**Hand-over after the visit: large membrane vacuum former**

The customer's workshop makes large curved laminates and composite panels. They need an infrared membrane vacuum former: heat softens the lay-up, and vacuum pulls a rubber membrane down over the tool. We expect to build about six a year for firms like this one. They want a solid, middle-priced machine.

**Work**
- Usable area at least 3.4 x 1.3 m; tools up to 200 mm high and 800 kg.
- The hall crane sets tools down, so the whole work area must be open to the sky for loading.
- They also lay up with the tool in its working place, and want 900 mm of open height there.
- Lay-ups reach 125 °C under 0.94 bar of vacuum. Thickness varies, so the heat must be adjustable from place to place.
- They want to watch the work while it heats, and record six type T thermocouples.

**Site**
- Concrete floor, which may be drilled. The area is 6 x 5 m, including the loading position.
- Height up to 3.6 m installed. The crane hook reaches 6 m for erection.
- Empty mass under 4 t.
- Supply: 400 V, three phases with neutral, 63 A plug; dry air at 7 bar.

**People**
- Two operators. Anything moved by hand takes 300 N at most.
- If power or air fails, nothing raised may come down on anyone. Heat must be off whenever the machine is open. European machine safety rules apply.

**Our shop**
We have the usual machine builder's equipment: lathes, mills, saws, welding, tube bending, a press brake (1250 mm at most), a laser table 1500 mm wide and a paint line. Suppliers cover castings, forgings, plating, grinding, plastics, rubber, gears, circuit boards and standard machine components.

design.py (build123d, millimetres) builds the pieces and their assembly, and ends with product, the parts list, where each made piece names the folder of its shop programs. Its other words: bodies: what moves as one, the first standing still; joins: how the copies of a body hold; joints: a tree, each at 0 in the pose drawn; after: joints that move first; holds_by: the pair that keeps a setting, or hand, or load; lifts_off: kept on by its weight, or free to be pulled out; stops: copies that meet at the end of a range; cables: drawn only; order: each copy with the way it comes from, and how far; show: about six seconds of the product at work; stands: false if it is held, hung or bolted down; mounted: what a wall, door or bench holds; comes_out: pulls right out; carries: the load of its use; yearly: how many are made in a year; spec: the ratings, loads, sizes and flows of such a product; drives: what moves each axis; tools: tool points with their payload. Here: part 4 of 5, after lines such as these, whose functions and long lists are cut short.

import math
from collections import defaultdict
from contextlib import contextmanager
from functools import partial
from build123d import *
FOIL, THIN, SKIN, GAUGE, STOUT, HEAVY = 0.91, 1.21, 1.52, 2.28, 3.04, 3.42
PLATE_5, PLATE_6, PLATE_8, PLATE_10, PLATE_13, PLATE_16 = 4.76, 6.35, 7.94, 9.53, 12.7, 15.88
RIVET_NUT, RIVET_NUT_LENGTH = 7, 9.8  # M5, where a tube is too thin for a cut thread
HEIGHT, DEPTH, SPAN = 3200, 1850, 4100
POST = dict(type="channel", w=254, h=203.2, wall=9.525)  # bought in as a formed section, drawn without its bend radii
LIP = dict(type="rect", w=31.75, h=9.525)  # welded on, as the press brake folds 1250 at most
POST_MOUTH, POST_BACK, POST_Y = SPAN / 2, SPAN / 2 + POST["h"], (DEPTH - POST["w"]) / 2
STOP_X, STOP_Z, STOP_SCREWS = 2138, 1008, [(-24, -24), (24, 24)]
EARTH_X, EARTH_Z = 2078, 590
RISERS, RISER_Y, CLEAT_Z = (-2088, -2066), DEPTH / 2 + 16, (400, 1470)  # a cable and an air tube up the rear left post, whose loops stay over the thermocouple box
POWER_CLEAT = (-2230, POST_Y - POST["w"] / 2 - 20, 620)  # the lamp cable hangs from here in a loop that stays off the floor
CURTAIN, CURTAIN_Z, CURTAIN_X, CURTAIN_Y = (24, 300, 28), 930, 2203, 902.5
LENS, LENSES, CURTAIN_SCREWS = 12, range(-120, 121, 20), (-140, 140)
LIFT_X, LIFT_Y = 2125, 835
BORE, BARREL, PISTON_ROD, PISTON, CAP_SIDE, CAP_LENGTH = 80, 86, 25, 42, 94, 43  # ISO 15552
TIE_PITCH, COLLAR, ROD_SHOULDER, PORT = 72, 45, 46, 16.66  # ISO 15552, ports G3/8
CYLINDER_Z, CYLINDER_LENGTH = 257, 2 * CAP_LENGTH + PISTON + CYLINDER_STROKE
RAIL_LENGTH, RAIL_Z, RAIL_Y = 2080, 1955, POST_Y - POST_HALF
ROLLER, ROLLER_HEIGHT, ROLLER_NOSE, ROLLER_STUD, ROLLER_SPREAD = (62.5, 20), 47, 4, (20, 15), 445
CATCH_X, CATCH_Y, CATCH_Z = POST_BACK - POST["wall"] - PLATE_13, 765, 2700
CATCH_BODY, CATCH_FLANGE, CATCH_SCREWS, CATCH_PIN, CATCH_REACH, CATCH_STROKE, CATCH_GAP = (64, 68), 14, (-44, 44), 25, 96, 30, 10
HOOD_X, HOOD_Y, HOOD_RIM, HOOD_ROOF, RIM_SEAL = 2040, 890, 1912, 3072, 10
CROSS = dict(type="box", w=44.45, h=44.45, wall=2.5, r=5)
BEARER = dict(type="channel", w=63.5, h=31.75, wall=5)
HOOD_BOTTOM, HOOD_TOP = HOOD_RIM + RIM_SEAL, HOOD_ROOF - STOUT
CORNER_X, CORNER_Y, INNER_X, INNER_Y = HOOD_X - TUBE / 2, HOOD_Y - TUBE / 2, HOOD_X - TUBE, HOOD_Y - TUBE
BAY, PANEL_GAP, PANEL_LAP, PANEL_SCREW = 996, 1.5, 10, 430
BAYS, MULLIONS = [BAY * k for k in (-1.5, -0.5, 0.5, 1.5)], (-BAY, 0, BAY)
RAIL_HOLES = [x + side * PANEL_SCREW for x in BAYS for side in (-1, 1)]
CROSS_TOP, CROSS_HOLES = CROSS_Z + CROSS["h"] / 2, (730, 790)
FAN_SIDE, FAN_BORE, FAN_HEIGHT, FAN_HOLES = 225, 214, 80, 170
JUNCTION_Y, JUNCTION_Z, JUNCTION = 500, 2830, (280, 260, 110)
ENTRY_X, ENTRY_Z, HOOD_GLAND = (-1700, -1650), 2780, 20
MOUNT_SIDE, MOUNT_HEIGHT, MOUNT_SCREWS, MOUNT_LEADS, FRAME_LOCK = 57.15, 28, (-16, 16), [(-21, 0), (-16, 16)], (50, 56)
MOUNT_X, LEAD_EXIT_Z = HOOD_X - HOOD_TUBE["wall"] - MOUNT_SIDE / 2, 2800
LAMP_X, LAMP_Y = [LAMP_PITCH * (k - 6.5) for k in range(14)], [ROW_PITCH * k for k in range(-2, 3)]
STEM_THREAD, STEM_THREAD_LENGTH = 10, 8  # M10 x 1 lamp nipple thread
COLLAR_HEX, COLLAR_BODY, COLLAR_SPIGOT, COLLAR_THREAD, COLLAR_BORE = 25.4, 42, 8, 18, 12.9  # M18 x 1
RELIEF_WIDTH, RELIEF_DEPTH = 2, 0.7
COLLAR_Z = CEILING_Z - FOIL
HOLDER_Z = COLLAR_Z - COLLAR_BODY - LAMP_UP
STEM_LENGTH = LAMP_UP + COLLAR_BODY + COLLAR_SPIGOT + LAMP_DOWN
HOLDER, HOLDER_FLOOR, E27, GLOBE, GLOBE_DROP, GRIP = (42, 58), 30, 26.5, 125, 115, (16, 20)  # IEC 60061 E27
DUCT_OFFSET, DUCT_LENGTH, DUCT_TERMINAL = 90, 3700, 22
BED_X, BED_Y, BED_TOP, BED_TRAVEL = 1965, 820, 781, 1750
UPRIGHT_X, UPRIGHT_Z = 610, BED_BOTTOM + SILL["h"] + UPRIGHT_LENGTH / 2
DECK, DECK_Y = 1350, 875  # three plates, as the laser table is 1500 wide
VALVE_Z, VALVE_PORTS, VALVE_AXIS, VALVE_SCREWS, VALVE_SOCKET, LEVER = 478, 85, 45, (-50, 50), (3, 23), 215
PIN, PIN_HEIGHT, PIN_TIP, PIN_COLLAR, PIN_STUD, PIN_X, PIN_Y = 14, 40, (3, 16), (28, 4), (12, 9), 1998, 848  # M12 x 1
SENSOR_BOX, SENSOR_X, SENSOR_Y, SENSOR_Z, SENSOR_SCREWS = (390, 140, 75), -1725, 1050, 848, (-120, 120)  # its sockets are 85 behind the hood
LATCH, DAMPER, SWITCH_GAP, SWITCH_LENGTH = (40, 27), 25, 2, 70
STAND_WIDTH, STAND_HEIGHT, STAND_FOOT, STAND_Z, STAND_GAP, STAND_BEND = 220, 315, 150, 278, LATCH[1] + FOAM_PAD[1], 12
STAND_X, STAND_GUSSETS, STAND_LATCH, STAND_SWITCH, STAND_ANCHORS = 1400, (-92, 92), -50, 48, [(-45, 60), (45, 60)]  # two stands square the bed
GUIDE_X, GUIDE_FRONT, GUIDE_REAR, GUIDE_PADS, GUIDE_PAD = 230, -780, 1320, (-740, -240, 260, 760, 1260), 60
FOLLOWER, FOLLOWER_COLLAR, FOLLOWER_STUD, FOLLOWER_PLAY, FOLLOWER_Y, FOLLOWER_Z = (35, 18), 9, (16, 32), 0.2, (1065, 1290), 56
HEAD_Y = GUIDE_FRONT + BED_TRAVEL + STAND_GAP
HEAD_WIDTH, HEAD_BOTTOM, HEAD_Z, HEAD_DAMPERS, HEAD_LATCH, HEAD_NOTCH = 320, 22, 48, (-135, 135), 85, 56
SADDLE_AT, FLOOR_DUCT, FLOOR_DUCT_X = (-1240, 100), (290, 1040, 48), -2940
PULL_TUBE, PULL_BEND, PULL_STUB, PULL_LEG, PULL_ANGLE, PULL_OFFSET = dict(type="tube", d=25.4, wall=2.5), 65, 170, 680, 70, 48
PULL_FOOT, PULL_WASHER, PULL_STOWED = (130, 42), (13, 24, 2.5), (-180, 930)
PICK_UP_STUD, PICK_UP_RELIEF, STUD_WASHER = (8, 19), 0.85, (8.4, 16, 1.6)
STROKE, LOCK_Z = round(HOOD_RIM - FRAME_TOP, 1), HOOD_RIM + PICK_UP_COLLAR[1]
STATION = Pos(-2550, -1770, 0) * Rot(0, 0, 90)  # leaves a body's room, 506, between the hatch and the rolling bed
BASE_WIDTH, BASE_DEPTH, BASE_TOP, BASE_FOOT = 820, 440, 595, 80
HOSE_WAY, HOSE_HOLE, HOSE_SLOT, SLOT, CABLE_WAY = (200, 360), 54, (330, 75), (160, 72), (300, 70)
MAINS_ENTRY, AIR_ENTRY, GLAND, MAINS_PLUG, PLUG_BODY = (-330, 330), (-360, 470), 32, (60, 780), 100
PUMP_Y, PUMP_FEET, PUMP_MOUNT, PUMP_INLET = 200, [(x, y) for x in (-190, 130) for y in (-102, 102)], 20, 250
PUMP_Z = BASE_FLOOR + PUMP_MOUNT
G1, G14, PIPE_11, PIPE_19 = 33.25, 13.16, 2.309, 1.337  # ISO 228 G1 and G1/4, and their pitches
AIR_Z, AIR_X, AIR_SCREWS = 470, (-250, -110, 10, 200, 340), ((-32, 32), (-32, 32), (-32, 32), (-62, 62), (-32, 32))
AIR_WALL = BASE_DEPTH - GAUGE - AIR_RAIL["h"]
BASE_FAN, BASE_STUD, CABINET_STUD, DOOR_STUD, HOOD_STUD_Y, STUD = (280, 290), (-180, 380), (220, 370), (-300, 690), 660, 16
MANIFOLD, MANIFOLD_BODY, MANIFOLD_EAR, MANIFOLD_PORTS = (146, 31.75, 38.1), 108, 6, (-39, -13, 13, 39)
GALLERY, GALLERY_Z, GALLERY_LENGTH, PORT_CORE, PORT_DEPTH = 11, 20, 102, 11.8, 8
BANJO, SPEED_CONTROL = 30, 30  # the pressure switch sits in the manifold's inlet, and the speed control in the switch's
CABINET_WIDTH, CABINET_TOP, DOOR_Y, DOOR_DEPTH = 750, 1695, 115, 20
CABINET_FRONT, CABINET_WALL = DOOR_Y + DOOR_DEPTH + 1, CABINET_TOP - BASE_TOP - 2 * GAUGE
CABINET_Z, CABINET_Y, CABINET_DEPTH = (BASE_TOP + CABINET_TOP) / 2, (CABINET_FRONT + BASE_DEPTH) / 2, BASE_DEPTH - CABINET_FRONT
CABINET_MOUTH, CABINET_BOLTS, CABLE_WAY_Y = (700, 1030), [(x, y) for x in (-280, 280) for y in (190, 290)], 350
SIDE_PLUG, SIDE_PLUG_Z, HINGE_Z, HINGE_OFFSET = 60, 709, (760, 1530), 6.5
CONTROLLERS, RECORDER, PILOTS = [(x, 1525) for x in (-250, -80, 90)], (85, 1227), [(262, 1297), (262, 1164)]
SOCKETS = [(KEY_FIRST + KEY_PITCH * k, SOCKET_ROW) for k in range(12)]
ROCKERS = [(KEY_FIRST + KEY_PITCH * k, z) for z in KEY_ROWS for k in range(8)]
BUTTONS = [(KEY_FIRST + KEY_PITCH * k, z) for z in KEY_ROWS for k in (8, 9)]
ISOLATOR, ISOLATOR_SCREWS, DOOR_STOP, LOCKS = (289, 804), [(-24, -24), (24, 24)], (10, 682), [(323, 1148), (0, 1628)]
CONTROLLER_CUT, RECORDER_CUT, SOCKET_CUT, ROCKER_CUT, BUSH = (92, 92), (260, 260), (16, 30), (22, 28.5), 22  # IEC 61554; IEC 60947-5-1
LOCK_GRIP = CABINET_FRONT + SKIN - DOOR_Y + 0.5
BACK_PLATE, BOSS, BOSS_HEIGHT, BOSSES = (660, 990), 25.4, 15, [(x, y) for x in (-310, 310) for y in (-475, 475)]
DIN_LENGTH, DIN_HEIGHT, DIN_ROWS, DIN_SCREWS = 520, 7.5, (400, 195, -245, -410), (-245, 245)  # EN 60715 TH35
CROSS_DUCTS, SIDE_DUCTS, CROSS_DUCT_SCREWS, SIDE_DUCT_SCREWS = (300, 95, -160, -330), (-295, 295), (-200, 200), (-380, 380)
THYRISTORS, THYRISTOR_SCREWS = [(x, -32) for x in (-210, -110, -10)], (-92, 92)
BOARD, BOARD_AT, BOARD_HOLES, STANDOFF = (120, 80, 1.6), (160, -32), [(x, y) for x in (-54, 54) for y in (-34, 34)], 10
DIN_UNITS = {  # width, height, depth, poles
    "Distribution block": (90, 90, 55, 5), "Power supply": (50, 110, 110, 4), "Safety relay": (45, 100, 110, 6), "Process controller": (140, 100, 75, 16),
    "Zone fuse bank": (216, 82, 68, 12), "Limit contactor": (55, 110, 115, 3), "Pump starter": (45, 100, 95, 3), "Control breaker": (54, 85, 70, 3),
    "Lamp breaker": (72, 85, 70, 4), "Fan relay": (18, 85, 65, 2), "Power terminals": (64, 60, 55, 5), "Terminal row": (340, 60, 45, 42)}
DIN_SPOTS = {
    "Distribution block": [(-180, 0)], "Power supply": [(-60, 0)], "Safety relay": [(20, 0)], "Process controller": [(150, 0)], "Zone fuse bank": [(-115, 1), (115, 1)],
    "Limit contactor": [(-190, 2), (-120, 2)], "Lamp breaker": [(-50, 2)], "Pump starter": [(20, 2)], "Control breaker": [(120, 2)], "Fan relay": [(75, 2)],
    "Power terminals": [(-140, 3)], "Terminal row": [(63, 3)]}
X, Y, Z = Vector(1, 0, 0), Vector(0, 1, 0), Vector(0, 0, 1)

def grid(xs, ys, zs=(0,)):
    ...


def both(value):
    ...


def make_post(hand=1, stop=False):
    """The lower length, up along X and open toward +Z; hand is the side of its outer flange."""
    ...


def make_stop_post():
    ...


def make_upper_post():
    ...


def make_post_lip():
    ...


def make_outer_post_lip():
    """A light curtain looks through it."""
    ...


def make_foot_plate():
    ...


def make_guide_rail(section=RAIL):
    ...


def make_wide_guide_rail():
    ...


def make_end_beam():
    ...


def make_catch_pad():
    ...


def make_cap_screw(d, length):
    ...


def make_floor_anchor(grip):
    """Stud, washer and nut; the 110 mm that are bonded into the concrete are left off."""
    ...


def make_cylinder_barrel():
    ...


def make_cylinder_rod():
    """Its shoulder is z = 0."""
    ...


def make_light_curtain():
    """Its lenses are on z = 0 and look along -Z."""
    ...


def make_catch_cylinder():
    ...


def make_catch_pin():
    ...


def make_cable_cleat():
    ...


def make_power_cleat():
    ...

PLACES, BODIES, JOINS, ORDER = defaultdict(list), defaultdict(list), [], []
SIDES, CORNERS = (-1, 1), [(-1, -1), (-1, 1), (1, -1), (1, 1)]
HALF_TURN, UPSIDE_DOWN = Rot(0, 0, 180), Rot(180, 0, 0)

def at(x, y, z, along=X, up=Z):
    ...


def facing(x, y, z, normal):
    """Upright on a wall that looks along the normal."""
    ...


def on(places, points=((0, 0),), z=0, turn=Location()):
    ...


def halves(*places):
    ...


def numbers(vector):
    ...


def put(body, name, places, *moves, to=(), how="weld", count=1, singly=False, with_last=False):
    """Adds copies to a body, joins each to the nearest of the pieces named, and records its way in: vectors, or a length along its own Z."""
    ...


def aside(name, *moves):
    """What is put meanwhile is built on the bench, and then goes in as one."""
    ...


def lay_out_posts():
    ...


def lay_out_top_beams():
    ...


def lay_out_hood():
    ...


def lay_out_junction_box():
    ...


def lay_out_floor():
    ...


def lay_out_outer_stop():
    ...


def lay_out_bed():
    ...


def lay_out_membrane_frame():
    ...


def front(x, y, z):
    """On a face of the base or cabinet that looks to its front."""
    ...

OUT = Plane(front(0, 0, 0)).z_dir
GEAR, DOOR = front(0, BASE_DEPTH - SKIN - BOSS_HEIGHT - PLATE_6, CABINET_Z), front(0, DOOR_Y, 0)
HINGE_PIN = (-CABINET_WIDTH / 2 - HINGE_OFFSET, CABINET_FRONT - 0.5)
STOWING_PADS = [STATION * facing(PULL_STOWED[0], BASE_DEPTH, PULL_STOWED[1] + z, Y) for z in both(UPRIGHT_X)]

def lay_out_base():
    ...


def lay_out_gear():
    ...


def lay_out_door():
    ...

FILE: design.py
def lay_out_cabinet():
    fit = partial(put, "portal")
    with aside("cabinet", 100 * Z):
        fit("Cabinet floor", on([STATION], [(0, CABINET_Y)], BASE_TOP))
        fit("Earth stud", on([STATION], [CABINET_STUD], BASE_TOP + GAUGE), 30, to="Cabinet floor")
        fit("Cabinet shell", [front(0, BASE_DEPTH, CABINET_Z)], 50 * Z, to="Cabinet floor")
        fit("Tow pad", STOWING_PADS[1:], 30, to="Cabinet shell")
        fit("Plate boss", on([GEAR], BOSSES, -PLATE_6 - BOSS_HEIGHT), 320, to="Cabinet shell")
        fit("Cabinet front", [front(0, CABINET_FRONT + SKIN, CABINET_Z)], 50, to=("Cabinet floor", "Cabinet shell"), count=2)
        fit("Cabinet roof", on([STATION], [(0, CABINET_Y)], CABINET_TOP - GAUGE), 50, to=("Cabinet front", "Cabinet shell"), count=2)
        fit("Hinge pin", [STATION * Pos(*HINGE_PIN, z) for z in HINGE_Z], -30 * Plane(DOOR).x_dir, to="Cabinet shell")
    fit("Button screw M6x16", on([STATION], CABINET_BOLTS, BASE_TOP + GAUGE), 60)
    fit("Cable way frame", on([STATION], [(0, CABLE_WAY_Y)], BASE_TOP + GAUGE), 60, 400 * OUT, to="Base top", how="snap")
    with aside("gear", 350 * OUT):
        lay_out_gear()
    fit("Button screw M6x16", on([GEAR], BOSSES), 320)
    fit("Beacon", on(PLACES["Cabinet roof"], z=GAUGE), 70)
    fit("Panel nut", on(PLACES["Cabinet roof"], turn=UPSIDE_DOWN), 70)
    fit("Side plug", [STATION * facing(-CABINET_WIDTH / 2, BASE_DEPTH - CABINET_DEPTH / 2, SIDE_PLUG_Z, -X)], 30, to="Cabinet shell", how="snap")
    with aside("door", 19 * Z, 200 * OUT):
        lay_out_door()


def lay_out_pull_bar():
    fit, bar = partial(put, "portal"), STATION * at(PULL_STOWED[0], BASE_DEPTH + PLATE_13, PULL_STOWED[1], Z, Y)
    with aside("pull bar", -100 * OUT):
        fit("Pull bar", on([bar], z=PLATE_13))
        fit("Pull bar foot", [bar * place for place in halves(Pos(UPRIGHT_X + PULL_OFFSET / 2, 0, 0))], -30, to="Pull bar")
    fit("Knob washer", on(STOWING_PADS, z=2 * PLATE_13), 30)
    fit("Star knob", on(STOWING_PADS, z=2 * PLATE_13 + PULL_WASHER[2]), 40)


LAMPS, ROOF_SEATS = [(x, y) for y in LAMP_Y for x in LAMP_X], [at(x, y, HOOD_TOP) for x in RAIL_HOLES for y in both(CORNER_Y)]
lay_out_posts()
with aside("hood", 1400 * Z):
    lay_out_hood()
lay_out_top_beams()
lay_out_junction_box()
lay_out_floor()
with aside("bed", -2100 * Y):
    lay_out_bed()
lay_out_outer_stop()
with aside("membrane frame", 200 * Z, -2100 * Y):
    lay_out_membrane_frame()
lay_out_base()
lay_out_cabinet()
lay_out_pull_bar()



CABLES = []
LEAD, HOT_LEAD, AIR, EARTH = "black rubber", "#8a4a30 rubber", "#2a3a58 plastic", "#9ab020 plastic"
FLOOR_LANE, CROSSING, POST_LANE, REAR_LANE = 1900, 560, 748, 1040


def cable(d, finish, *stretches, radius=0):
    """Each stretch is a body and the corners that it carries; the corners are rounded."""
    points = [(body, Vector(p)) for body, *corners in stretches for p in corners]
    legs = [b - a for (_, a), (_, b) in zip(points, points[1:])]
    through = [(*points[0], legs[0])]
    for (body, corner), before, after in zip(points[1:], legs, legs[1:]):
        cut = min(max((radius or 4 * d) * math.tan(math.radians(before.get_angle(after)) / 2), d), before.length / 2, after.length / 2)
        for point, way in ((corner - before.normalized() * cut, before), (corner + after.normalized() * cut, after)):
            if (point - through[-1][1]).length > 1:
                through.append((body, point, way))
    through.append((*points[-1], legs[-1]))
    CABLES.append({"d": d, "finish": finish, "through": [[body, [round(v, 1) for v in point], numbers(way.normalized())] for body, point, way in through]})


def within(frame, *corners):
    return [(frame * Pos(*corner)).position for corner in corners]


def from_terminals(x):
    """Down from the terminal row into the base."""
    return within(GEAR, (x, DIN_ROWS[3] - DIN_UNITS["Terminal row"][1] / 2, 28)) + within(STATION, (x, CABLE_WAY_Y, BASE_TOP + 10))


def to_floor(d, x, lane, z=60):
    """Down behind the pump, through the slot and onto the floor; lane is the distance from the base's front."""
    slot = min(lane, HOSE_SLOT[0] + 55)
    return within(STATION, (x, CABLE_WAY_Y - 5, 260), (x, slot, z), (BASE_WIDTH / 2 + 70, slot, z), (BASE_WIDTH / 2 + 260, lane, d / 2))


def along_floor(d, lane, sx, sy, offset):
    """On to a post's mouth: between the left posts, or behind the floor rails to the right ones."""
    x, y = STATION.position.X - lane, sy * (CROSSING + offset) if sx < 0 else REAR_LANE + offset
    return [(x, y, d / 2), (sx * (FLOOR_LANE + offset), y, d / 2), (sx * (FLOOR_LANE + offset), sy * POST_LANE, d / 2), (sx * (POST_MOUTH - 70), sy * POST_LANE, PLATE_13 + 12 + offset / 2)]


def lay_air_and_vacuum():
    port_z, port_x, wall = CYLINDER_Z + CAP_LENGTH / 2, LIFT_X + CAP_SIDE / 2 + 18, AIR_WALL
    for (sx, sy), port, lane, offset in zip(CORNERS, MANIFOLD_PORTS, (311, 323, 335, 347), (0, 0, 0, 12)):
        x, floor = AIR_X[3] + port, along_floor(10, lane, sx, sy, offset)
        cable(10, AIR, ("portal", *within(STATION, (x, wall - MANIFOLD[2] - 5, AIR_Z), (x, CABLE_WAY_Y - 25, AIR_Z)), *to_floor(10, x, lane), *floor,
                        (sx * port_x, sy * POST_LANE, floor[-1][2]), (sx * port_x, sy * POST_LANE, port_z), (sx * port_x, sy * (LIFT_Y - 12), port_z)))
    # Release air: to the pilot of each blocking valve, and on up the post to its drop catch
    pilot, side = LIFT_X + CAP_SIDE / 2 + 42, CATCH_Y - CATCH_BODY[0] / 2 - 6
    for k, ((sx, sy), offset) in enumerate(zip(CORNERS, (38, 38, 38, 46))):
        x, lane = AIR_X[4] + 10 * k - 15, 456 + 6 * k
        floor, (_, *out) = along_floor(4, lane, sx, sy, offset), to_floor(4, x, lane, 54)
        cable(4, AIR, ("portal", *within(STATION, (x, wall - 30, AIR_Z), (x, CABLE_WAY_Y - 15, AIR_Z), (x, CABLE_WAY_Y - 15, 140)), *out, *floor,
                       *[(sx * (pilot + 18), sy * y, z) for y, z in ((POST_LANE, floor[-1][2]), (POST_LANE, port_z), (LIFT_Y, port_z))], (sx * pilot, sy * LIFT_Y, port_z)))
        cable(4, AIR, ("portal", *[(sx * (pilot - 5), sy * y, z) for y, z in ((LIFT_Y, port_z + 4), (LIFT_Y, port_z + 90), (side, port_z + 200), (side, 2400),
                                                                               (side - 26, 2500), (side - 26, CATCH_Z), (side, CATCH_Z))]))
    (x, z), y = AIR_ENTRY, wall - 20
    cable(6, AIR, ("portal", *within(STATION, (AIR_X[2] + 20, y, AIR_Z), (60, y, AIR_Z), (60, y, AIR_Z + 50), (290, y, AIR_Z + 50), (290, y, AIR_Z), (AIR_X[4] - 24, y, AIR_Z))))
    cable(12, AIR, ("portal", *within(STATION, (200, 900, 6), (x + 150, 900, 6), (x, 530, 6), (x, 530, z), (x, y - 40, z), (AIR_X[0] - 24, y - 20, z))))
    cable(10, AIR, ("portal", *within(STATION, (AIR_X[0] + 24, y, AIR_Z + 14), (AIR_X[1] - 20, y, AIR_Z + 14))))
    cable(8, AIR, ("portal", *within(STATION, (AIR_X[1] + 20, y, AIR_Z + 14), (AIR_X[2] - 20, y, AIR_Z + 14))))
    cable(10, AIR, ("portal", *within(STATION, (AIR_X[1], wall - 36, AIR_Z), (AIR_X[1], 335, AIR_Z), (20, 335, AIR_Z), (62, y, AIR_Z), (AIR_X[3] - MANIFOLD_BODY / 2 - BANJO - SPEED_CONTROL + 13, y, AIR_Z))))
    # The vacuum hose trails from a saddle under the bed, 450 clear of the wheels; the thermocouple cable and the outer latch's lead are tied along it
    tail, lane, x = -UPRIGHT_X - VALVE_PORTS, STATION.position.X - 500, SADDLE_AT[0]
    cable(40, "#30343a rubber", ("portal", *within(STATION, (200, *HOSE_WAY), (620, *HOSE_WAY), (900, 500, 20)), (lane, 1220, 20), (x, 1220, 20), (x, -450, 20), (-920, -450, 20),
                                 (-920, 550, 20), (-600, 550, 20)), ("bed", (tail, -200, 20), (tail, -480, VALVE_Z), (tail, -BED_Y + 50, VALVE_Z)))
    box_x, box_y, latch = SENSOR_X + SENSOR_BOX[0] / 2 - 14, SENSOR_Y - 30, (GUIDE_X + HEAD_LATCH, HEAD_Y - STAND_GAP + 14)
    for d, finish, start, lane, out, end in ((8, "#6a4a30 rubber", -60, 385, 25, [(tail - 25, 850, 400), (box_x, 850, 400), (box_x, box_y, 400), (box_x, box_y, SENSOR_Z - SENSOR_BOX[1] / 2)]),
                                             (5, LEAD, 26, 283, 33, [(latch[0], 850, 235), (*latch, 235), (*latch, HEAD_Z + LATCH[0] / 2)])):
        z, rear = d / 2, REAR_LANE + 55 + out
        cable(d, finish, ("portal", *from_terminals(start), *to_floor(d, start, lane), (STATION.position.X - lane, rear, z), (x - out, rear, z), (x - out, -450 - out, z), (out - 920, -450 - out, z),
                          (out - 920, 550 - out, z), (-600 - out, 550 - out, z)), ("bed", (tail - out, -200, z), (tail - out, -400, 235), (tail - out, 850, 235), *end))


def lay_portal_cables():
    for sx, start, lane, offset in ((1, -45, 357, 24), (-1, -30, 393, 14)):
        sy, floor, inside = -sx, along_floor(6, lane, sx, -sx, offset), DEPTH / 2 - 30
        cable(6, LEAD, ("portal", *from_terminals(start), *to_floor(6, start, lane), *floor, (sx * 2222, sy * POST_LANE, floor[-1][2]), (sx * 2222, sy * POST_LANE, 340),
                        (sx * 2222, sy * inside, 340), (sx * 2222, sy * inside, STOP_Z), (sx * STOP_X, sy * inside, STOP_Z), (sx * STOP_X, sy * DEPTH / 2, STOP_Z)))
    for k, switch in enumerate(PLACES["Reed switch"]):
        floor, (x, y, z) = along_floor(4, 298 + 5 * k, -1, -1, 24 + 6 * k), (switch * Pos(12, 0, -15)).position
        cable(4, LEAD, ("portal", *from_terminals(10 * k - 15), *to_floor(4, 10 * k - 15, 298 + 5 * k), *floor, (x, -POST_LANE, floor[-1][2]), (x, -POST_LANE - 12, z - 32), (x, y, z - 26), (x, y, z)))
    for x, start, lane, rear in ((-STAND_X, 10, 366, REAR_LANE + 26), (STAND_X, 20, 374, REAR_LANE + 70)):
        switch, y, side = x + STAND_SWITCH, BED_Y + SWITCH_GAP + SWITCH_LENGTH, x + STAND_LATCH - LATCH[0] / 2
        cable(5, LEAD, ("portal", *from_terminals(start), *to_floor(5, start, lane), (STATION.position.X - lane, rear, 3), (switch, rear, 3), (switch, y + 80, STAND_Z), (switch, y, STAND_Z)))
        cable(4, LEAD, ("portal", (switch, y, STAND_Z), (switch, y + 40, STAND_Z), (switch, y + 40, STAND_HEIGHT + 20), (side - 26, y + 40, STAND_HEIGHT + 20),
                        (side - 26, BED_Y + 16, STAND_HEIGHT + 20), (side - 26, BED_Y + 16, STAND_Z), (side, BED_Y + 16, STAND_Z)))
    # A cable to each post: its two light curtains, and the switches of its drop catch
    low, high, y, x = CURTAIN_Z - CURTAIN[1] / 2, CURTAIN_Z + CURTAIN[1] / 2, RAIL_Y + CURTAIN[2] / 2, POST_MOUTH + LIP["h"] + CURTAIN[2] / 2
    for (sx, sy), start, lane, offset in zip(CORNERS, (-38, -22, 2, 40), (260, 266, 272, 278), (54, 54, 54, 62)):
        floor, post = along_floor(5, lane, sx, sy, offset), lambda *corners: [(sx * u, sy * v, z) for u, v, z in corners]
        cable(5, LEAD, ("portal", *from_terminals(start), *to_floor(5, start, lane, 70), *floor,
                        *post((2195, POST_LANE, floor[-1][2]), (2195, POST_LANE, low - 110), (CURTAIN_X - 5, y, low - 50), (CURTAIN_X - 5, y, low))))
        cable(5, LEAD, ("portal", *post((CURTAIN_X + 5, y, low), (CURTAIN_X + 5, y, low - 50), (2228, POST_LANE, low - 50), (2228, CURTAIN_Y, low - 50), (x, CURTAIN_Y, low - 50), (x, CURTAIN_Y, low))))
        cable(5, LEAD, ("portal", *post((CURTAIN_X - 8, y, high), (CURTAIN_X - 8, y, CATCH_Z), (CURTAIN_X - 8, CATCH_Y - CATCH_BODY[0] / 2 - 6, CATCH_Z))))
    x, y = STATION.position.X - 290, -DEPTH / 2 + POST["w"]
    cable(6, EARTH, ("portal", *from_terminals(130), *to_floor(6, 130, 290, 92), (x, y + 60, 3), (-EARTH_X, y + 60, 3), (-EARTH_X, y + 60, EARTH_Z), (-EARTH_X, y + 4, EARTH_Z)))


def lay_hood_cables():
    box, gland = -HOOD_X - SKIN - 59, -HOOD_X - SKIN - JUNCTION[2] / 2
    x, y, _ = POWER_CLEAT
    cable(26, LEAD, ("portal", *from_terminals(90), *to_floor(26, 90, 440, 85), (STATION.position.X - 440, y - 30, 13), (x, y, 40), (x, y, 770), (x, 420, 770), (x, 420, 600), (-2150, 570, 600)),
          ("hood", (-2150, 570, 2150), (gland, JUNCTION_Y, 2500), (gland, JUNCTION_Y, JUNCTION_Z - 100), (gland - 30, JUNCTION_Y, JUNCTION_Z - 30)), radius=85)
    lane_y, level = sum(CROSS_HOLES) / 2, CROSS_TOP + 25
    # The signal cable, and beside it the frame valve's air from the release valve's supply gallery
    sources = from_terminals(50), within(STATION, (20, AIR_WALL - 36, AIR_Z - 20), (20, CABLE_WAY_Y - 10, AIR_Z - 20))
    cable(5, HOT_LEAD, ("hood", (-80, lane_y + 14, level), (35 - BAY, lane_y + 14, level)))
    for d, source, x, lane, riser, entry, end in zip((12, 8), sources, (50, 20), (415, 403), RISERS, ENTRY_X, (-80, -BAY - 35)):
        y = RISER_Y
        cable(d, LEAD, ("portal", *source, *to_floor(d, x, lane, 90), (STATION.position.X - lane, y + 40 + d, 20), (riser, y + 40 + d, 20), (riser, y, 150),
                        (riser, y, CLEAT_Z[1] + 85 - 3 * d), (riser + 100, y + 25, CLEAT_Z[1] + 130), (entry - 130, y + 50, 1780)),
              ("hood", (entry, y + 50, 2200), (entry, y + 50, ENTRY_Z), (entry, lane_y, ENTRY_Z), (end - 200, lane_y, ENTRY_Z), (end - 100, lane_y, level), (end, lane_y, level)))
    for k, y in enumerate(LAMP_Y):
        start, x = JUNCTION_Y - 60 + 16 * k, -1915 - 13 * k
        cable(12, HOT_LEAD, ("hood", (box, start, JUNCTION_Z - 15), (x, start, JUNCTION_Z - 15), (x, y + DUCT_OFFSET, CROSS_TOP + 12), (-DUCT_LENGTH / 2, y + DUCT_OFFSET, CROSS_TOP + 12)))
    for k, (x, y) in enumerate(LAMPS, 1):
        loop = HOLDER_Z + STEM_LENGTH + GRIP[1] + 110
        cable(5, HOT_LEAD, ("hood", (x, y + DUCT_OFFSET, CROSS_TOP + DUCT_TERMINAL)), (f"lamp {k}", (x, y + DUCT_OFFSET, loop), (x, y, loop), (x, y, HOLDER_Z - 12)), radius=DUCT_OFFSET / 2)
    for k, x in enumerate(BAYS):
        start, y, z = JUNCTION_Y + 30 + 9 * k, 170 + 9 * k, HOOD_TOP - 75
        cable(7, HOT_LEAD, ("hood", (box, start, JUNCTION_Z + 10), (-1940, start, JUNCTION_Z + 10), (-1940, y, z), (x - 60, y, z), (x - 60, 0, z), (x - 20, 0, z), (x - 20, 0, HOOD_ROOF)))
    for name, height, inset in (("Pyrometer", 85, 12), ("Limit sensor", 40, 24)):
        for sensor, side in zip(PLACES[name], (1, -1)):
            (x, y, z), high = sensor.position, COLLAR_Z + 158 + inset
            cable(5, HOT_LEAD, ("hood", (x, y, z + height), (x, y, high), (x, lane_y - 14, high), (side * inset, lane_y - 14, high), (side * inset, lane_y - 14, CROSS_TOP + 60)))
    x = -INNER_X - CROSS["h"] / 2
    cable(6, EARTH, ("hood", (box, JUNCTION_Y + 62, JUNCTION_Z - 8), (x, JUNCTION_Y + 62, JUNCTION_Z - 8), (x, HOOD_STUD_Y, CROSS_TOP + 70), (x, HOOD_STUD_Y, CROSS_TOP + STUD)))
    for sx, sy in CORNERS:
        lane = lane_y + 8 * sy
        for d, side, (u, v) in zip((4, 3), SIDES, MOUNT_LEADS):  # each frame lock's release air, and its switch's lead
            (start, top), x, y, exit_y = (sx * 20 - BAY, 40) if side < 0 else (sx * 60, 60), sx * (MOUNT_X + u), sy * CORNER_Y + sx * v, sy * CORNER_Y + 2.5 * side
            z = LEAD_EXIT_Z + 30 + 4 * side
            cable(d, HOT_LEAD, ("hood", (start, lane, CROSS_TOP + top), (start, lane, z), (sx * 1830, lane, z), (sx * 1830, exit_y, LEAD_EXIT_Z),
                                (sx * (MOUNT_X + MOUNT_LEADS[0][0]), exit_y, LEAD_EXIT_Z), (x, y, LEAD_EXIT_Z - 200), (x, y, LOCK_Z + FRAME_LOCK[1])), radius=3.2 * d)


def in_ducts(start, end, z, side):
    """Between two terminals on the back plate, each given by its x, its y and the duct beside it."""
    lanes = (305, 105, -170, -320)  # in line with the side ducts' slots
    (x0, y0, first), (x1, y1, last) = start, end
    detour = [(SIDE_DUCTS[side], lanes[first], z), (SIDE_DUCTS[side], lanes[last], z)] if first != last else []
    return within(GEAR, (x0, y0, z), (x0, lanes[first], z), *detour, (x1, lanes[last], z), (x1, y1, z))


def terminal(name, x, below, copy=0):
    """On the upper or lower face of a unit on a DIN rail."""
    row = DIN_SPOTS[name][copy][1]
    return x, DIN_ROWS[row] + DIN_UNITS[name][1] / 2 * (-1 if below else 1), (0, 1, 3, None)[row] if below else (None, 0, 2, 3)[row]


def pole(name, k, below, copy=0):
    """The mouth of a unit's terminal, from the front."""
    (x, row), (width, height, depth, poles) = DIN_SPOTS[name][copy], DIN_UNITS[name]
    return x + width * ((k + 0.5) / poles - 0.5), DIN_ROWS[row] + 0.38 * height * (-1 if below else 1), DIN_HEIGHT + 0.7 * depth


def lay_power_wires():
    """Cores of 16 mm2 in front of the gear, and three of them in each sleeve that crosses the door's hinge."""
    def wire(start, end, d=8, level=138):
        cable(d, LEAD, ("portal", *within(GEAR, *start, (*start[-1][:2], level), (*end[0][:2], level), *end)), radius=3.2 * d)

    for k, (x, y) in enumerate(THYRISTORS):
        feed, load = ([(x, y + side * 82, 82), (x, y + side * 135, 82)] for side in SIDES)
        wire([pole("Distribution block", k + 1, True)], [pole("Lamp breaker", k, False)], level=146)
        wire([pole("Lamp breaker", k, True)], [pole("Limit contactor", k, True)])
        wire([pole("Limit contactor", k, False)], [pole("Limit contactor", k, False, 1)])
        wire([pole("Limit contactor", k, True, 1)], feed[::-1], level=146)
        wire(load, [pole("Zone fuse bank", 8 * k % 12, True, 8 * k // 12)])
    # The neutral passes the lamp breaker in the same sense as the phases; the controls and fans take theirs before it
    wire([pole("Power terminals", 3, False)], [pole("Distribution block", 4, False)], level=130)
    wire([pole("Distribution block", 4, True)], [pole("Lamp breaker", 3, False)], level=146)
    wire([pole("Lamp breaker", 3, True)], [pole("Terminal row", 20, False)], level=146)
    for copy in (0, 1):  # looms of twelve zone wires
        wire([pole("Zone fuse bank", 9, False, copy)], [pole("Terminal row", 24 + 3 * copy, False)], d=12)
    x, y, hinge, level = ISOLATOR[0], ISOLATOR[1] - CABINET_Z, 40 - CABINET_MOUTH[0] / 2, 240
    supply, block = pole("Power terminals", 1, False), pole("Distribution block", 0, True)
    cable(18, LEAD, ("portal", *within(GEAR, supply, (*supply[:2], level), (hinge, supply[1], level))),
          ("door", *within(GEAR, (hinge, y - 156, level), (x, y - 156, level), (x, y - 31, level))), radius=55)
    cable(18, LEAD, ("portal", *within(GEAR, block, (*block[:2], 190), (hinge - 15, block[1], 190), (hinge - 15, 100, 190))),
          ("door", *within(GEAR, (hinge, y + 151, level), (x, y + 151, level), (x, y + 31, level))), radius=55)


def lay_cabinet_cables():
    (x, z), thyristor_y, board_y = MAINS_ENTRY, THYRISTORS[0][1], BOARD_AT[1]
    cable(22, LEAD, ("portal", *within(STATION, (*MAINS_PLUG, PLUG_BODY / 2), (MAINS_PLUG[0] - 120, MAINS_PLUG[1], PLUG_BODY / 2), (x + 90, MAINS_PLUG[1], 11), (x, 600, 11), (x, 600, z), (x, CABLE_WAY_Y - 30, z), (-125, CABLE_WAY_Y - 30, z + 20)), *from_terminals(-125)[::-1]))
    cable(10, LEAD, ("portal", *from_terminals(-95), *within(STATION, (-95, 300, 520), (-165, PUMP_Y, 420), (-165, PUMP_Y, PUMP_Z + 245))))
    cable(6, LEAD, ("portal", *from_terminals(115), *within(STATION, (115, 300, 540), (108, PUMP_Y, 520), (108, PUMP_Y, HOSE_WAY[1] + 85))))
    for start, x, z in ((-78, AIR_X[1], AIR_Z + 53), (-70, AIR_X[1], AIR_Z - 53), (32, AIR_X[2], AIR_Z + 53)):
        cable(5, LEAD, ("portal", *from_terminals(start), *within(STATION, (start, CABLE_WAY_Y - 15, z), (x, CABLE_WAY_Y - 15, z), (x, AIR_WALL - 30, z))))
    x, y = AIR_X[3] - MANIFOLD_BODY / 2 - BANJO / 2 - 3, AIR_WALL - GALLERY_Z - 45
    cable(4, LEAD, ("portal", *from_terminals(65), *within(STATION, (65, 310, AIR_Z + 30), (x, 310, AIR_Z), (x, y, AIR_Z))))
    x, z = BASE_FAN[0] - FAN_BORE / 2 - 3, BASE_FAN[1]
    cable(5, LEAD, ("portal", *from_terminals(140), *within(STATION, (140, CABLE_WAY_Y, z + 50), (140, BASE_DEPTH - 40, z), (x, BASE_DEPTH - 40, z))))
    earth = lambda x: within(GEAR, (x, DIN_ROWS[3] - DIN_UNITS["Terminal row"][1] / 2, 25), (x, DIN_ROWS[3] - 60, 25))
    cable(6, EARTH, ("portal", *earth(200), *within(STATION, (*CABINET_STUD, BASE_TOP + 45), (*CABINET_STUD, BASE_TOP + GAUGE + STUD))))
    cable(6, EARTH, ("portal", *from_terminals(-103), *within(STATION, (-103, CABLE_WAY_Y, 550), (BASE_STUD[0], CABLE_WAY_Y + 10, BASE_STUD[1]), (BASE_STUD[0], BASE_DEPTH - GAUGE - STUD, BASE_STUD[1]))))
    cable(6, EARTH, ("portal", *earth(-165), *within(STATION, (-230, 330, 660), (-310, 280, 660))), ("door", *within(DOOR, (-330, DOOR_STUD[1], -90), (*DOOR_STUD, -55), (*DOOR_STUD, -SKIN - STUD))))
    wires = [(terminal("Control breaker", 100, True), terminal("Fan relay", 75, True), 0), (terminal("Fan relay", 75, False), terminal("Terminal row", 75, False), 1),
             (terminal("Process controller", 150, True), terminal("Fan relay", 75, False), 1), (terminal("Limit contactor", -200, False), terminal("Limit contactor", -100, False), 0),
             (terminal("Distribution block", -175, True), terminal("Pump starter", 25, False), 0), (terminal("Pump starter", 25, True), terminal("Terminal row", -100, False), 0),
             (terminal("Distribution block", -150, True), terminal("Control breaker", 125, False), 1), (terminal("Control breaker", 125, True), terminal("Power supply", -75, True), 1),
             (terminal("Power supply", -50, True), terminal("Safety relay", 0, True), 0), (terminal("Safety relay", 25, True), terminal("Process controller", 100, True), 0),
             (terminal("Safety relay", 25, True), terminal("Terminal row", -50, False), 0), (terminal("Process controller", 200, True), terminal("Terminal row", 0, False), 1)]
    for k, (start, end, side) in enumerate(wires):
        cable(5, LEAD, ("portal", *in_ducts(start, end, 22 + 4 * (k % 4), side)), radius=15)
    upper, lower = board_y + BOARD[1] / 2 - 5, board_y - BOARD[1] / 2 + 5
    for start, end in ((terminal("Power supply", -50, True), (125, upper, 1)), (terminal("Safety relay", 25, True), (150, upper, 1)), (terminal("Process controller", 175, True), (200, upper, 1)),
                       ((200, lower, 2), terminal("Limit contactor", -125, False)), *[((175, lower, 2), (x - 15, thyristor_y - 82, 2)) for x, _ in THYRISTORS]):
        cable(4, LEAD, ("portal", *in_ducts(start, end, 17, 1)), radius=12)
    # The door loom: a strand with a loop at the hinge to each row of fittings, and links along the row
    rows = [(CONTROLLERS, 80), ([RECORDER], 150), (SOCKETS, 22), *[(ROCKERS[k:k + 8], 26) for k in (0, 8, 16)], (BUTTONS, 42), ([DOOR_STOP], 42), (PILOTS[::-1], 42)]
    strands = [(5, terminal("Process controller", 125, True), spots[0], depth) for spots, depth in rows]
    for d, start, (x, z), depth in strands:
        out, hinge, run = min(z - CABINET_Z + 70, 240), 24 - CABINET_MOUTH[0] / 2, z - 110 if (x, z) in PILOTS else z
        plate = in_ducts(start, (0, 0, 1), 34, 0)[:3] + within(GEAR, (SIDE_DUCTS[0], out, 45), (SIDE_DUCTS[0], out, 130))
        cable(d, LEAD, ("portal", *plate), ("door", *within(DOOR, (hinge, run, -depth - 70), (hinge + 40, run, -depth - 30), (x, run, -depth - 30), *[(x, z, -depth - 30)] * (run != z), (x, z, 1 - depth))), radius=3.2 * d)
    for spots, depth in rows:
        for first, second in zip(spots, spots[1:]):
            cable(3, LEAD, ("door", *within(DOOR, (*first, 1 - depth), (*first, -depth - 14), (*second, -depth - 14), (*second, 1 - depth))))
    cable(5, LEAD, ("portal", *within(GEAR, (150, DIN_ROWS[0] + 50, 30), (150, DIN_ROWS[0] + 80, 30)), *within(STATION, (0, CABINET_Y, CABINET_Z + DIN_ROWS[0] + 70), (0, CABINET_Y, CABINET_TOP - 42))))


lay_air_and_vacuum()
lay_portal_cables()
lay_hood_cables()
lay_cabinet_cables()
lay_power_wires()


# ================================================================ pieces list

STEEL, SHEET, ALUMINIUM, EPDM = "mild steel S235", "steel DC01", "aluminium 5052-H32", "rubber EPDM"
PALE, CREAM, BEIGE, BLACK, OLIVE = "#dfe6e6 paint", "#e9e9de paint", "#b4b2a0 paint", "black paint", "#6f7550 paint"
MADE = {
    (STEEL, PALE): ["Post", "Stop post", "Upper post", "Post lip", "Outer post lip", "Foot plate", "Guide rail", "Wide guide rail",
                    "End beam", "Long beam", "Beam plate", "Post cap", "Catch pad", "Home stand", "Stand gusset",
                    "Hood corner post", "Hood long rail", "Hood end rail", "Hood mullion", "Hood cross member", "Hood end tie", "Roof bow", "Lamp bearer",
                    "Panel batten", "End batten", "Carriage pad", "Lift arm", "Catch hook", "Lifting lug", "Buffer seat", "Window backing",
                    "Bed top rail", "Bed bottom rail", "Bed rib", "Bed sill", "Bed end sill", "Bed upright", "Bed corner upright", "Bed rail cap", "Tow pad",
                    "Castor pad", "Middle deck plate", "End deck plate", "Vacuum header", "Header cap", "Vacuum riser", "Valve pipe", "Sensor bracket",
                    "Guide arm", "Arm head", "Arm web", "Roller plate", "Pull bar", "Pull bar foot"],
    (SHEET, PALE): ["Front panel", "Rear panel", "Rear entry panel", "End panel", "End entry panel", "Window reveal", "Window slat",
                    "Outlet guard", "Bed middle panel", "Bed rear panel", "Bed outer panel", "Bed end panel"],
    (STEEL, "zinc steel"): ["Cylinder bracket", "Mirrored cylinder bracket", "Carriage", "Lamp stem", "Lamp collar", "Datum pin", "Locating pin", "Cylinder shim", "Rod sleeve"],
    (STEEL, "#e2b400 paint"): ["Floor rail"],
    (STEEL, BLACK): ["Window frame", "Window spacer", "Frame corner", "Guide bar", "Guide pad", "Outer stop"],
    (STEEL, "blackened steel"): ["Pick-up stud"],
    ("aluminium 6061-T6", OLIVE): ["Frame long tube", "Frame end tube"],
    (STEEL, CREAM): ["Base front", "Base floor", "Base top", "Base foot", "Air rail", "Hook block", "Hook tongue"],
    (SHEET, CREAM): ["Base shell", "Base hatch"],
    (SHEET, BEIGE): ["Cabinet shell", "Cabinet front", "Cabinet floor", "Cabinet roof", "Cabinet door"],
    (STEEL, BEIGE): ["Plate boss"],
    ("galvanised steel DX51D", "zinc steel"): ["Carriage shim"],
    (ALUMINIUM, "aluminium"): ["Back plate", "Air plate"],
    (ALUMINIUM, PALE): ["Roof panel"],
    (ALUMINIUM, "polished aluminium"): ["Front lining", "Rear lining", "End lining", "Inner reflector", "Outer reflector"],
    ("aluminium 6061-T6", "aluminium"): ["Lock mount", "Air manifold", "Long clamp strip", "End clamp strip"],
    (EPDM, "#33383c rubber"): ["Middle drape", "End drape", "Top buffer"],
    ("silicone", "#7a6648 rubber"): ["Middle membrane", "End membrane", "Seam strip", "Long frame seal", "End frame seal"],  # the seals are its soft closed-cell sponge
    ("foam", "black foam"): ["Foam pad"],
    ("silicone", "black rubber"): ["Window gasket", "Long rim seal", "End rim seal"],
    ("felt", "white felt"): ["Breather"],  # needled polyester
    ("FR4", "green"): ["Interlock board"]}
STANDARD = {"Button screw": "ISO7380", "Cap screw": "ISO4762", "Hex bolt": "ISO4017", "Sunk screw": "ISO10642", "Lock nut": "ISO7040"}


def threads(male, d, pitch, starts, way):
    return [{"male": male, "d": d, "pitch": pitch, "from": numbers(Vector(p)), "to": numbers(Vector(p) + way)} for p in starts]


def unit(sold_as, material, finish, grams, *tapped):
    return {"bought": sold_as, "material": material, "finish": finish, "grams": grams, **({"threads": sum(tapped, [])} if tapped else {})}


male, female, ORIGIN = partial(threads, True), partial(threads, False), [(0, 0, 0)]
TIES = both(TIE_PITCH / 2)
BUSH_THREAD = male(BUSH, 1.5, ORIGIN, -18 * Z)
CYLINDER, FAN = "air cylinder ISO 15552, bore 80, stroke 1100, cushioned, magnetic piston", "axial fan 225 x 80, 230 V 50 W, with finger guard"
CASTOR, VALVE, LOCK = "heavy-duty fixed castor 200 x 50, 240 high, cast nylon wheel on ball bearings, 1500 kg", "double-union ball valve DN25 with elbows", "quarter-turn cam lock 22 mm"
STOP, CONTROLLER = "emergency stop station, two contacts 24 V", "temperature controller 96 x 96, 24 V 5 W, type T input"
CHART, HINGE, MAIN = "six-channel chart recorder 24 V 15 W", "weld-on lift-off hinge 60 mm", "door-mounted isolator, three poles, 400 V 63 A"
CATCH = "locking pin cylinder, bore 50, stroke 30, spring-extended, necked hardened pin for 7000 N across, two position switches 24 V"
COMBINATION, CAM_FOLLOWER = "combination bearing 62.5 with axial roller and stud M20 x 1.5, sealed for life", "cam follower 35, stud M16 x 1.5, sealed"
ALU, PLASTIC, STAINLESS, BRASS = "aluminium 6061-T6", "PA6", "stainless steel 304", "brass C360"
BOUGHT = {
    "Foot anchor": unit("resin anchor M12 for 13 mm, with nut and washer", STEEL, "zinc steel", 45),
    "Rail anchor": unit("resin anchor M12 for 32 mm, with nut and washer", STEEL, "zinc steel", 68),
    "Stand anchor": unit("resin anchor M12 for 10 mm, with nut and washer", STEEL, "zinc steel", 48),
    "Base anchor": unit("resin anchor M12 for 24 mm, with nut and washer", STEEL, "zinc steel", 60),
    "Guide anchor": unit("resin socket anchor with countersunk screw M10 for 48 mm", STEEL, "zinc steel", 45),
    "Rivet nut": unit("flush M5 rivet nut for a 7 mm hole in a 2.5 mm wall, as set", STEEL, "zinc steel", 1.3, female(5, 0.8, [(0, 0, -4)], (4 - RIVET_NUT_LENGTH) * Z)),
    "Catch cylinder": unit(CATCH, ALU, "aluminium", 750),
    "Catch pin": unit(CATCH, "alloy steel 42CrMo4", "chrome", 370),
    "Cable cleat": unit("twin cable clamp on a weld plate", STEEL, PALE, 90),
    "Power cleat": unit("cable cleat 26 mm on a weld plate", STEEL, PALE, 120),
    "Hose saddle": unit("floor saddle 90 x 42 with two anchors", "galvanised steel DX51D", "zinc steel", 160),
    "Floor duct": unit("floor trunking 290 x 48, 1040 long, with anchors", ALU, "aluminium", 2400),
    "Light curtain": unit("safety light curtain, twin stick, type 4, 30 mm resolution, 300 long, range 6 m, 24 V 3 W", ALU, "#e8c000 paint", 260, female(5, 0.8, grid([0], CURTAIN_SCREWS), 10 * Z)),
    "Star knob": unit("star knob 50 with stud M12 x 25", PLASTIC, "black plastic", 70, male(12, 1.75, ORIGIN, -25 * Z)),
    "Knob washer": {"bought": "ISO7089 M12", "finish": "zinc steel"},
    "Stud washer": {"bought": "ISO7089 M8", "finish": "zinc steel"},
    "Earth stud": unit("earth weld stud M6 x 16 with ring terminal, toothed washer and nut", STEEL, "copper", 10),
    "Flange bolt": unit("serrated flange bolt M10 x 30, DIN 6921", STEEL, "zinc steel", 34, male(10, 1.5, ORIGIN, -30 * Z)),
    "Shoulder screw": unit("shoulder screw 8 x 20, M6, ISO 7379, 12.9, with thread locker", "alloy steel 42CrMo4", "blackened steel", 15, male(6, 1, ORIGIN, -11 * Z)),
    "Long shoulder screw": unit("shoulder screw 8 x 40, M6, ISO 7379, 12.9, with thread locker", "alloy steel 42CrMo4", "blackened steel", 23, male(6, 1, ORIGIN, -11 * Z)),
    "Shoulder washer": unit("large washer 8.4 x 24 x 2, ISO 7093", STEEL, "zinc steel", 6),
    "Shock absorber": unit("shock absorber M25 x 1.5, stroke 25, 136 J, with stop collar", STEEL, "blackened steel", 330, male(DAMPER, 1.5, [(0, 0, STAND_GAP)], (115 - STAND_GAP) * Z)),
    "Absorber nut": unit("lock nut M25 x 1.5", STEEL, "blackened steel", 25, female(DAMPER, 1.5, ORIGIN, 8 * Z)),

    "Roller hub": unit(COMBINATION, "bearing steel 100Cr6", "steel", 370, male(ROLLER_STUD[0], 1.5, ORIGIN, -ROLLER_STUD[1] * Z)),
    "Roller ring": unit(COMBINATION, "bearing steel 100Cr6", "steel", 360),
    "Roller washer": {"bought": "ISO7089 M20", "finish": "zinc steel"},
    "Follower stud": unit(CAM_FOLLOWER, "bearing steel 100Cr6", "steel", 125, male(FOLLOWER_STUD[0], 1.5, [(0, 0, -10)], (10 - FOLLOWER_STUD[1]) * Z)),
    "Follower ring": unit(CAM_FOLLOWER, "bearing steel 100Cr6", "steel", 85),
    "Follower nut": {"bought": "ISO4032 M16x1.5", "finish": "zinc steel"},
    "Cylinder barrel": unit(CYLINDER, ALU, "polished aluminium", 8900, female(10, 1.5, grid(TIES, TIES), 16 * Z), female(10, 1.5, grid(TIES, TIES, [CYLINDER_LENGTH]), -16 * Z),
                            female(PORT, PIPE_19, grid([CAP_SIDE / 2], [0], (CAP_LENGTH / 2, CYLINDER_LENGTH - CAP_LENGTH / 2)), -10 * X)),
    "Piston rod": unit(CYLINDER, "steel C45", "chrome", 5400, male(20, 1.5, ORIGIN, 40 * Z)),
    "Rod nut": {"bought": "ISO4035 M20x1.5", "finish": "zinc steel"},  # with thread locker, as on the rollers and the screws of brackets, pump and castors
    "Rod washer": unit("large washer 21 x 60 x 4, ISO 7093", STAINLESS, "steel", 78),
    "Thrust washer": unit("PTFE-faced thrust washer 28 x 48 x 1.5", STEEL, "steel", 13),
    "Flow control": unit("two-way flow control elbow with pilot-operated blocking valve G3/8, tube 10", BRASS, "nickel", 130, male(PORT, PIPE_19, ORIGIN, -8 * Z)),
    "Air silencer": unit("exhaust throttle with sintered silencer G3/8", BRASS, "brass", 35, male(PORT, PIPE_19, ORIGIN, -8 * Z)),
    "Reed switch": unit("cylinder reed switch 24 V with tie-rod clip", PLASTIC, "black plastic", 15),
    "Stop station": unit(STOP, "PC", "#e8c000 plastic", 140),
    "Stop mushroom": unit(STOP, PLASTIC, "red plastic", 25),
    "Home switch": unit("inductive safety switch M12 with lock nut, 24 V", STAINLESS, "steel", 45, male(12, 1, [(0, 0, -PLATE_10)], (STAND_GAP - SWITCH_GAP + PLATE_10) * Z)),
    "Latch magnet": unit("holding electromagnet 40 x 27, 24 V 5 W, 400 N", STEEL, "zinc steel", 220, female(6, 1, [(0, 0, LATCH[1])], -13 * Z)),
    "Frame lock": unit("ball lock clamp 50 for a 16 mm stud, spring-locked, air release, 3000 N, with lock switch 24 V", STAINLESS, "steel", 620,
                       female(6, 1, [(0, 0, FRAME_LOCK[1])], -13 * Z)),
    "Window pane": unit("heat-resistant tinted glass 366 x 226 x 4.76", "glass", "clear", 880),
    "Window insulation": unit("mineral wool slab 930 x 590 x 50 with window opening", "felt", "#c8b878 felt", 1420),
    "Rear insulation": unit("mineral wool slab 930 x 590 x 50", "felt", "#c8b878 felt", 1650),
    "End insulation": unit("mineral wool slab 1450 x 590 x 50 with window opening", "felt", "#c8b878 felt", 2340),
    "Tube plug": unit("ribbed tube plug 63.5 square", "HDPE", "white plastic", 18),
    "Fan frame": unit(FAN, "aluminium A380", BLACK, 1100),
    "Fan rotor": unit(FAN, STEEL, BLACK, 700),
    "Lamp holder": unit("ceramic lamp holder E27, 250 V 4 A, with earthed M10 x 1 cap and flex bush", "ceramic", "white", 110, female(STEM_THREAD, 1, ORIGIN, -12 * Z),
                        female(E27, 3.63, [(0, 0, -HOLDER[1])], (HOLDER[1] - HOLDER_FLOOR) * Z)),
    "Lamp": unit("short-wave infrared reflector lamp R125 E27, 230 V 375 W", "glass", "#ffc890, lit", 130, male(E27, 3.63, ORIGIN, (HOLDER_FLOOR - HOLDER[1]) * Z)),
    "Cord grip": unit("female cord grip M10 x 1", BRASS, "nickel", 15, female(STEM_THREAD, 1, ORIGIN, 10 * Z)),
    "Thumb screw": unit("knurled thumb screw DIN 464 M5 x 12", STAINLESS, "steel", 14, male(5, 0.8, ORIGIN, -12 * Z)),
    "Terminal duct": unit("steel trunking 40 x 30 with ceramic terminals, 400 V 16 A", "galvanised steel DX51D", "zinc steel", 4600),
    "Pyrometer": unit("infrared pyrometer M18, 24 V", STAINLESS, "steel", 95, male(COLLAR_THREAD, 1, ORIGIN, 85 * Z)),
    "Limit sensor": unit("infrared limit switch M18, 24 V, contact opens at 150 C", STAINLESS, "steel", 80, male(COLLAR_THREAD, 1, ORIGIN, 40 * Z)),
    "Sensor nut": unit("sensor lock nut M18 x 1", STAINLESS, "steel", 8, female(COLLAR_THREAD, 1, ORIGIN, 4 * Z)),
    "Junction box": unit("steel junction box 280 x 260 x 110 with terminals and M40 gland, 400 V", SHEET, PALE, 3900),
    "Signal box": unit("sensor distribution box, 12 ports, 24 V", "aluminium A380", "grey paint", 520),
    "Frame valve": unit("3/2 solenoid air valve with four outlets for tube 4, 24 V 3 W", ALU, "aluminium", 240),
    "Air distributor": unit("air distributor with quick exhaust, four outlets for tube 4", ALU, "aluminium", 130),
    "Hood gland": unit("cable gland M20 x 1.5 with clamp", PLASTIC, "black plastic", 12, male(HOOD_GLAND, 1.5, ORIGIN, -12 * Z)),
    "Hood gland nut": unit("gland lock nut M20 x 1.5", PLASTIC, "black plastic", 2, female(HOOD_GLAND, 1.5, ORIGIN, 6 * Z)),
    "Cable way frame": unit("snap-in cable entry frame 300 x 70 with strain relief", PLASTIC, "black plastic", 110),
    "Base grommet": unit("rubber grommet for a 25 mm hole in 2.3 mm sheet", EPDM, "black rubber", 4),
    "Lead grommet": unit("rubber grommet for a 16 mm hole", "silicone", "black rubber", 1),
    "Hose grommet": unit("rubber grommet for a 54 mm hole", EPDM, "black rubber", 9),
    "Cable entry frame": unit("snap-in cable entry frame 160 x 72 with strain relief", PLASTIC, "black plastic", 70),
    "Mains plug": unit("mains plug IEC 60309, five poles, 400 V 63 A", PLASTIC, "red plastic", 750),
    "Mains gland": unit("cable gland M32 x 1.5 with clamp", PLASTIC, "grey plastic", 30, male(GLAND, 1.5, ORIGIN, -12 * Z)),
    "Gland nut": unit("gland lock nut M32 x 1.5", PLASTIC, "grey plastic", 5, female(GLAND, 1.5, ORIGIN, 7 * Z)),
    "Castor fork": unit(CASTOR, STEEL, "zinc steel", 2500),
    "Castor wheel": unit(CASTOR, PLASTIC, "white plastic", 1150),
    "Valve body": unit(VALVE, "PVC", "black plastic", 620),
    "Valve lever": unit(VALVE, "PVC", "#d8481e plastic", 130),
    "Valve tail": unit("hose tail 1 inch with crimp ferrule, solvent socket", "PVC", "grey plastic", 70),
    "Vent filter": unit("vent filter 1 inch, solvent socket", "PVC", "grey plastic", 60),
    "Thermocouple box": unit("thermocouple jack box, six type T sockets", "aluminium A380", "#a8aca8 paint", 1600, female(5, 0.8, grid(SENSOR_SCREWS, [0]), 10 * Z)),
    "Vacuum pump": unit("oil-sealed vane vacuum pump 40 m3/h with check valve, 400 V 1.1 kW", "cast iron", "#4a5560 paint", 42000,
                        female(G1, PIPE_11, [(0, 0, PUMP_INLET)], -20 * Z)),
    "Pump mount": unit("rubber mount 30 x 20, M8 stud and M8 thread", "rubber NR", "black rubber", 40, male(8, 1.25, ORIGIN, -12 * Z), female(8, 1.25, [(0, 0, PUMP_MOUNT)], -12 * Z)),
    "Inlet filter": unit("vacuum inlet filter G1", STEEL, BLACK, 1300, male(G1, PIPE_11, ORIGIN, -16 * Z), female(G1, PIPE_11, [(80, 0, HOSE_WAY[1] - PUMP_Z - PUMP_INLET)], -18 * X)),
    "Vacuum control valve": unit("proportional vacuum valve G1 with transmitter, 24 V 15 W", BRASS, "brass", 1700, male(G1, PIPE_11, ORIGIN, -16 * Z), female(G1, PIPE_11, [(0, 0, 85)], -18 * Z)),
    "Pump tail": unit("hose tail G1 with crimp ferrule, for 32 mm hose", BRASS, "brass", 200, male(G1, PIPE_11, ORIGIN, -15 * Z)),
    "Filter regulator": unit("filter regulator G3/8 with gauge and lockable dump valve, 7 bar", ALU, "aluminium", 480),
    "Lift valve": unit("3/3 closed-centre solenoid air valve G3/8, 24 V 2 x 3 W", ALU, "aluminium", 390),
    "Release valve": unit("3/2 solenoid air valve G1/4, 24 V 3 W", ALU, "aluminium", 290),
    "Air fitting": unit("push-in fitting G1/4, tube 10", BRASS, "nickel", 22, male(G14, PIPE_19, ORIGIN, -7 * Z)),
    "Speed control": unit("two-way flow control G1/4, tube 10, 900 l/min, with locking needles", BRASS, "nickel", 45, male(G14, PIPE_19, ORIGIN, -7 * Z)),
    "Pressure switch": unit("pressure switch on a G1/4 banjo, 24 V, closes at 5 bar", BRASS, "nickel", 120, male(G14, PIPE_19, ORIGIN, -7 * Z),
                            female(G14, PIPE_19, [(0, 0, BANJO)], -PORT_DEPTH * Z)),
    "Hatch screw": unit("lever screw M6 x 12", BRASS, "brass", 110, male(6, 1, ORIGIN, -12 * Z)),
    "Vent grille": unit("snap-in vent grille for a 90 mm hole", PLASTIC, "dark grey plastic", 25),
    "Side plug": unit("snap-in hole plug for a 60 mm hole", PLASTIC, "grey plastic", 10),
    "Hinge pin": unit(HINGE, STEEL, BEIGE, 40),
    "Hinge socket": unit(HINGE, STEEL, BEIGE, 30),
    "Temperature controller": unit(CONTROLLER, "PC", "black plastic", 330),
    "Controller display": unit(CONTROLLER, "PC", "#701818, lit", 10),
    "Chart recorder": unit(CHART, "PC", "black plastic", 4200),
    "Recorder chart": unit(CHART, "card", "white", 90),
    "Thermocouple socket": unit("snap-in thermocouple socket, type T", PLASTIC, "#4a4038 plastic", 12),
    "Zone switch": unit("rocker switch 22 x 28.5, 250 V 16 A", PLASTIC, "#1f8a70 plastic", 16),
    "Pilot lamp": unit("pilot lamp 22 mm, 24 V", PLASTIC, "red, lit", 30, BUSH_THREAD),
    "Push button": unit("push button 22 mm, 24 V", PLASTIC, "black plastic", 35, BUSH_THREAD),
    "Door stop button": unit("emergency stop button 22 mm, two contacts 24 V", PLASTIC, "red plastic", 60, BUSH_THREAD),
    "Stop collar": unit("emergency stop backing disc 70 for 22 mm", PLASTIC, "#e8c000 plastic", 4),
    "Beacon": unit("signal beacon 22 mm, 24 V", "PC", "red, lit", 60, BUSH_THREAD),
    "Panel nut": unit("panel nut M22 x 1.5", PLASTIC, "black plastic", 3, female(BUSH, 1.5, ORIGIN, 6 * Z)),
    "Lock barrel": unit(LOCK, "zinc", "chrome", 35, BUSH_THREAD),
    "Lock plug": unit(LOCK, "zinc", "black plastic", 25, female(4, 0.7, [(0, 0, -LOCK_GRIP - 2.8)], 11 * Z)),
    "Lock cam": unit("cam 38 mm for a quarter-turn lock", STEEL, "zinc steel", 18),
    "Isolator": unit(MAIN, PLASTIC, "grey plastic", 280, female(4, 0.7, [(x, y, -SKIN) for x, y in ISOLATOR_SCREWS], -10 * Z)),
    "Isolator handle": unit(MAIN, PLASTIC, "black plastic", 70),
    "DIN rail": unit("DIN rail TH35 x 7.5, 520 long", "galvanised steel DX51D", "zinc steel", 180),
    "Cross duct": unit("slotted wiring duct 40 x 60, 540 long", "PVC", "grey plastic", 170),
    "Side duct": unit("slotted wiring duct 40 x 60, 880 long", "PVC", "grey plastic", 280),
    "Thyristor unit": unit("phase-angle thyristor unit 230 V 50 A, input 0 to 10 V, with heat sink and semiconductor fuse", ALU, "aluminium", 1500),
    "Board standoff": unit("hexagon standoff M3 x 10, male and female", BRASS, "nickel", 2, male(3, 0.5, ORIGIN, -6 * Z), female(3, 0.5, [(0, 0, STANDOFF)], -7 * Z)),
    "Distribution block": unit("distribution block, five poles, 400 V 125 A", PLASTIC, "grey plastic", 380),
    "Power supply": unit("DIN rail power supply 230 V to 24 V 10 A", ALU, "aluminium", 750),
    "Safety relay": unit("configurable two-channel safety relay 24 V", PLASTIC, "#e8c000 plastic", 260),
    "Process controller": unit("programmable controller 24 V, 30 programmes", "PC", "dark grey plastic", 480),
    "Zone fuse bank": unit("fuse holder bank, 12 poles, 230 V 6 A, with zone relays", PLASTIC, "white plastic", 720),
    "Limit contactor": unit("contactor, three poles, 400 V 60 A, coil 24 V 5 W", PLASTIC, "grey plastic", 860),
    "Pump starter": unit("motor starter 400 V 2.5 to 4 A, coil 24 V", PLASTIC, "grey plastic", 450),
    "Lamp breaker": unit("circuit breaker with 30 mA residual-current trip, four poles, 400 V 50 A", PLASTIC, "white plastic", 520),
    "Fan relay": unit("installation relay, 230 V 16 A, coil 24 V", PLASTIC, "white plastic", 120),
    "Power terminals": unit("five covered DIN rail terminals for 16 mm2, 400 V 76 A", PLASTIC, "grey plastic", 180),
    "Control breaker": unit("circuit breaker, three poles, 400 V 6 A", PLASTIC, "white plastic", 330),
    "Terminal row": unit("row of 42 three-level DIN rail terminals with earth terminals and a neutral bar for 16 mm2 and 76 A, 400 V", PLASTIC, "grey plastic", 1100)}
PLANNED_THREADS = {
    "Lamp collar": male(COLLAR_THREAD, 1, [(0, 0, RELIEF_WIDTH)], (COLLAR_SPIGOT - RELIEF_WIDTH) * Z),
    "Lamp stem": male(STEM_THREAD, 1, [(0, 0, -STEM_THREAD_LENGTH), (0, 0, STEM_LENGTH + RELIEF_WIDTH)], (STEM_THREAD_LENGTH - RELIEF_WIDTH) * Z),
    "Lamp bearer": female(COLLAR_THREAD, 1, grid(LAMP_X, [0]), BEARER["wall"] * Z),
    **dict.fromkeys(("Datum pin", "Locating pin"), male(PIN_STUD[0], 1, [(0, 0, -RELIEF_WIDTH)], (RELIEF_WIDTH - PIN_STUD[1]) * Z)),
    "Pick-up stud": male(PICK_UP_STUD[0], 1.25, [(0, 0, -RELIEF_WIDTH)], (RELIEF_WIDTH - PICK_UP_STUD[1]) * Z),
    "End deck plate": female(PIN_STUD[0], 1, grid([PIN_X - DECK], both(PIN_Y)), PLATE_10 * Z)}

PIECES = {name: {"folder": name.lower().replace(" ", "_").replace("-", "_"), "material": material, "finish": finish} for (material, finish), names in MADE.items() for name in names}
for name, planned in PLANNED_THREADS.items():
    PIECES[name]["threads"] = planned
PIECES.update(BOUGHT)
PIECES.update({name: {"bought": name.replace(kind, standard), "finish": "zinc steel"} for name in PLACES for kind, standard in STANDARD.items() if name.startswith(kind)})


def placed(name, piece):
    return [place * piece for place in PLACES[name]]


if __name__ == "__main__":
    assembly = Compound(children=[
        *placed("Foot plate", make_foot_plate()),  # Foot plate
        *placed("Post", make_post()),  # Post
        *placed("Upper post", make_upper_post()),  # Upper post
        *placed("Catch pad", make_catch_pad()),  # Catch pad
        *placed("Post lip", make_post_lip()),  # Post lip
        *placed("Outer post lip", make_outer_post_lip()),  # Outer post lip
        *placed("Stop post", make_stop_post()),  # Stop post
        *placed("Cable cleat", make_cable_cleat()),  # Cable cleat
        *placed("Power cleat", make_power_cleat()),  # Power cleat
        *placed("Foot anchor", make_floor_anchor(PLATE_13)),  # Foot anchor
        *placed("End beam", make_end_beam()),  # End beam
        *placed("Light curtain", make_light_curtain()),  # Light curtain
        *placed("Catch cylinder", make_catch_cylinder()),  # Catch cylinder
        *placed("Catch pin", make_catch_pin()),  # Catch pin
        *placed("Cap screw M10x25", make_cap_screw(10, 25)),  # Cap screw M10x25
        *placed("Guide rail", make_guide_rail()),  # Guide rail
        *placed("Wide guide rail", make_wide_guide_rail()),  # Wide guide rail
        *placed("Cylinder barrel", make_cylinder_barrel()),  # Cylinder barrel
        *placed("Piston rod", make_cylinder_rod()),  # Piston rod
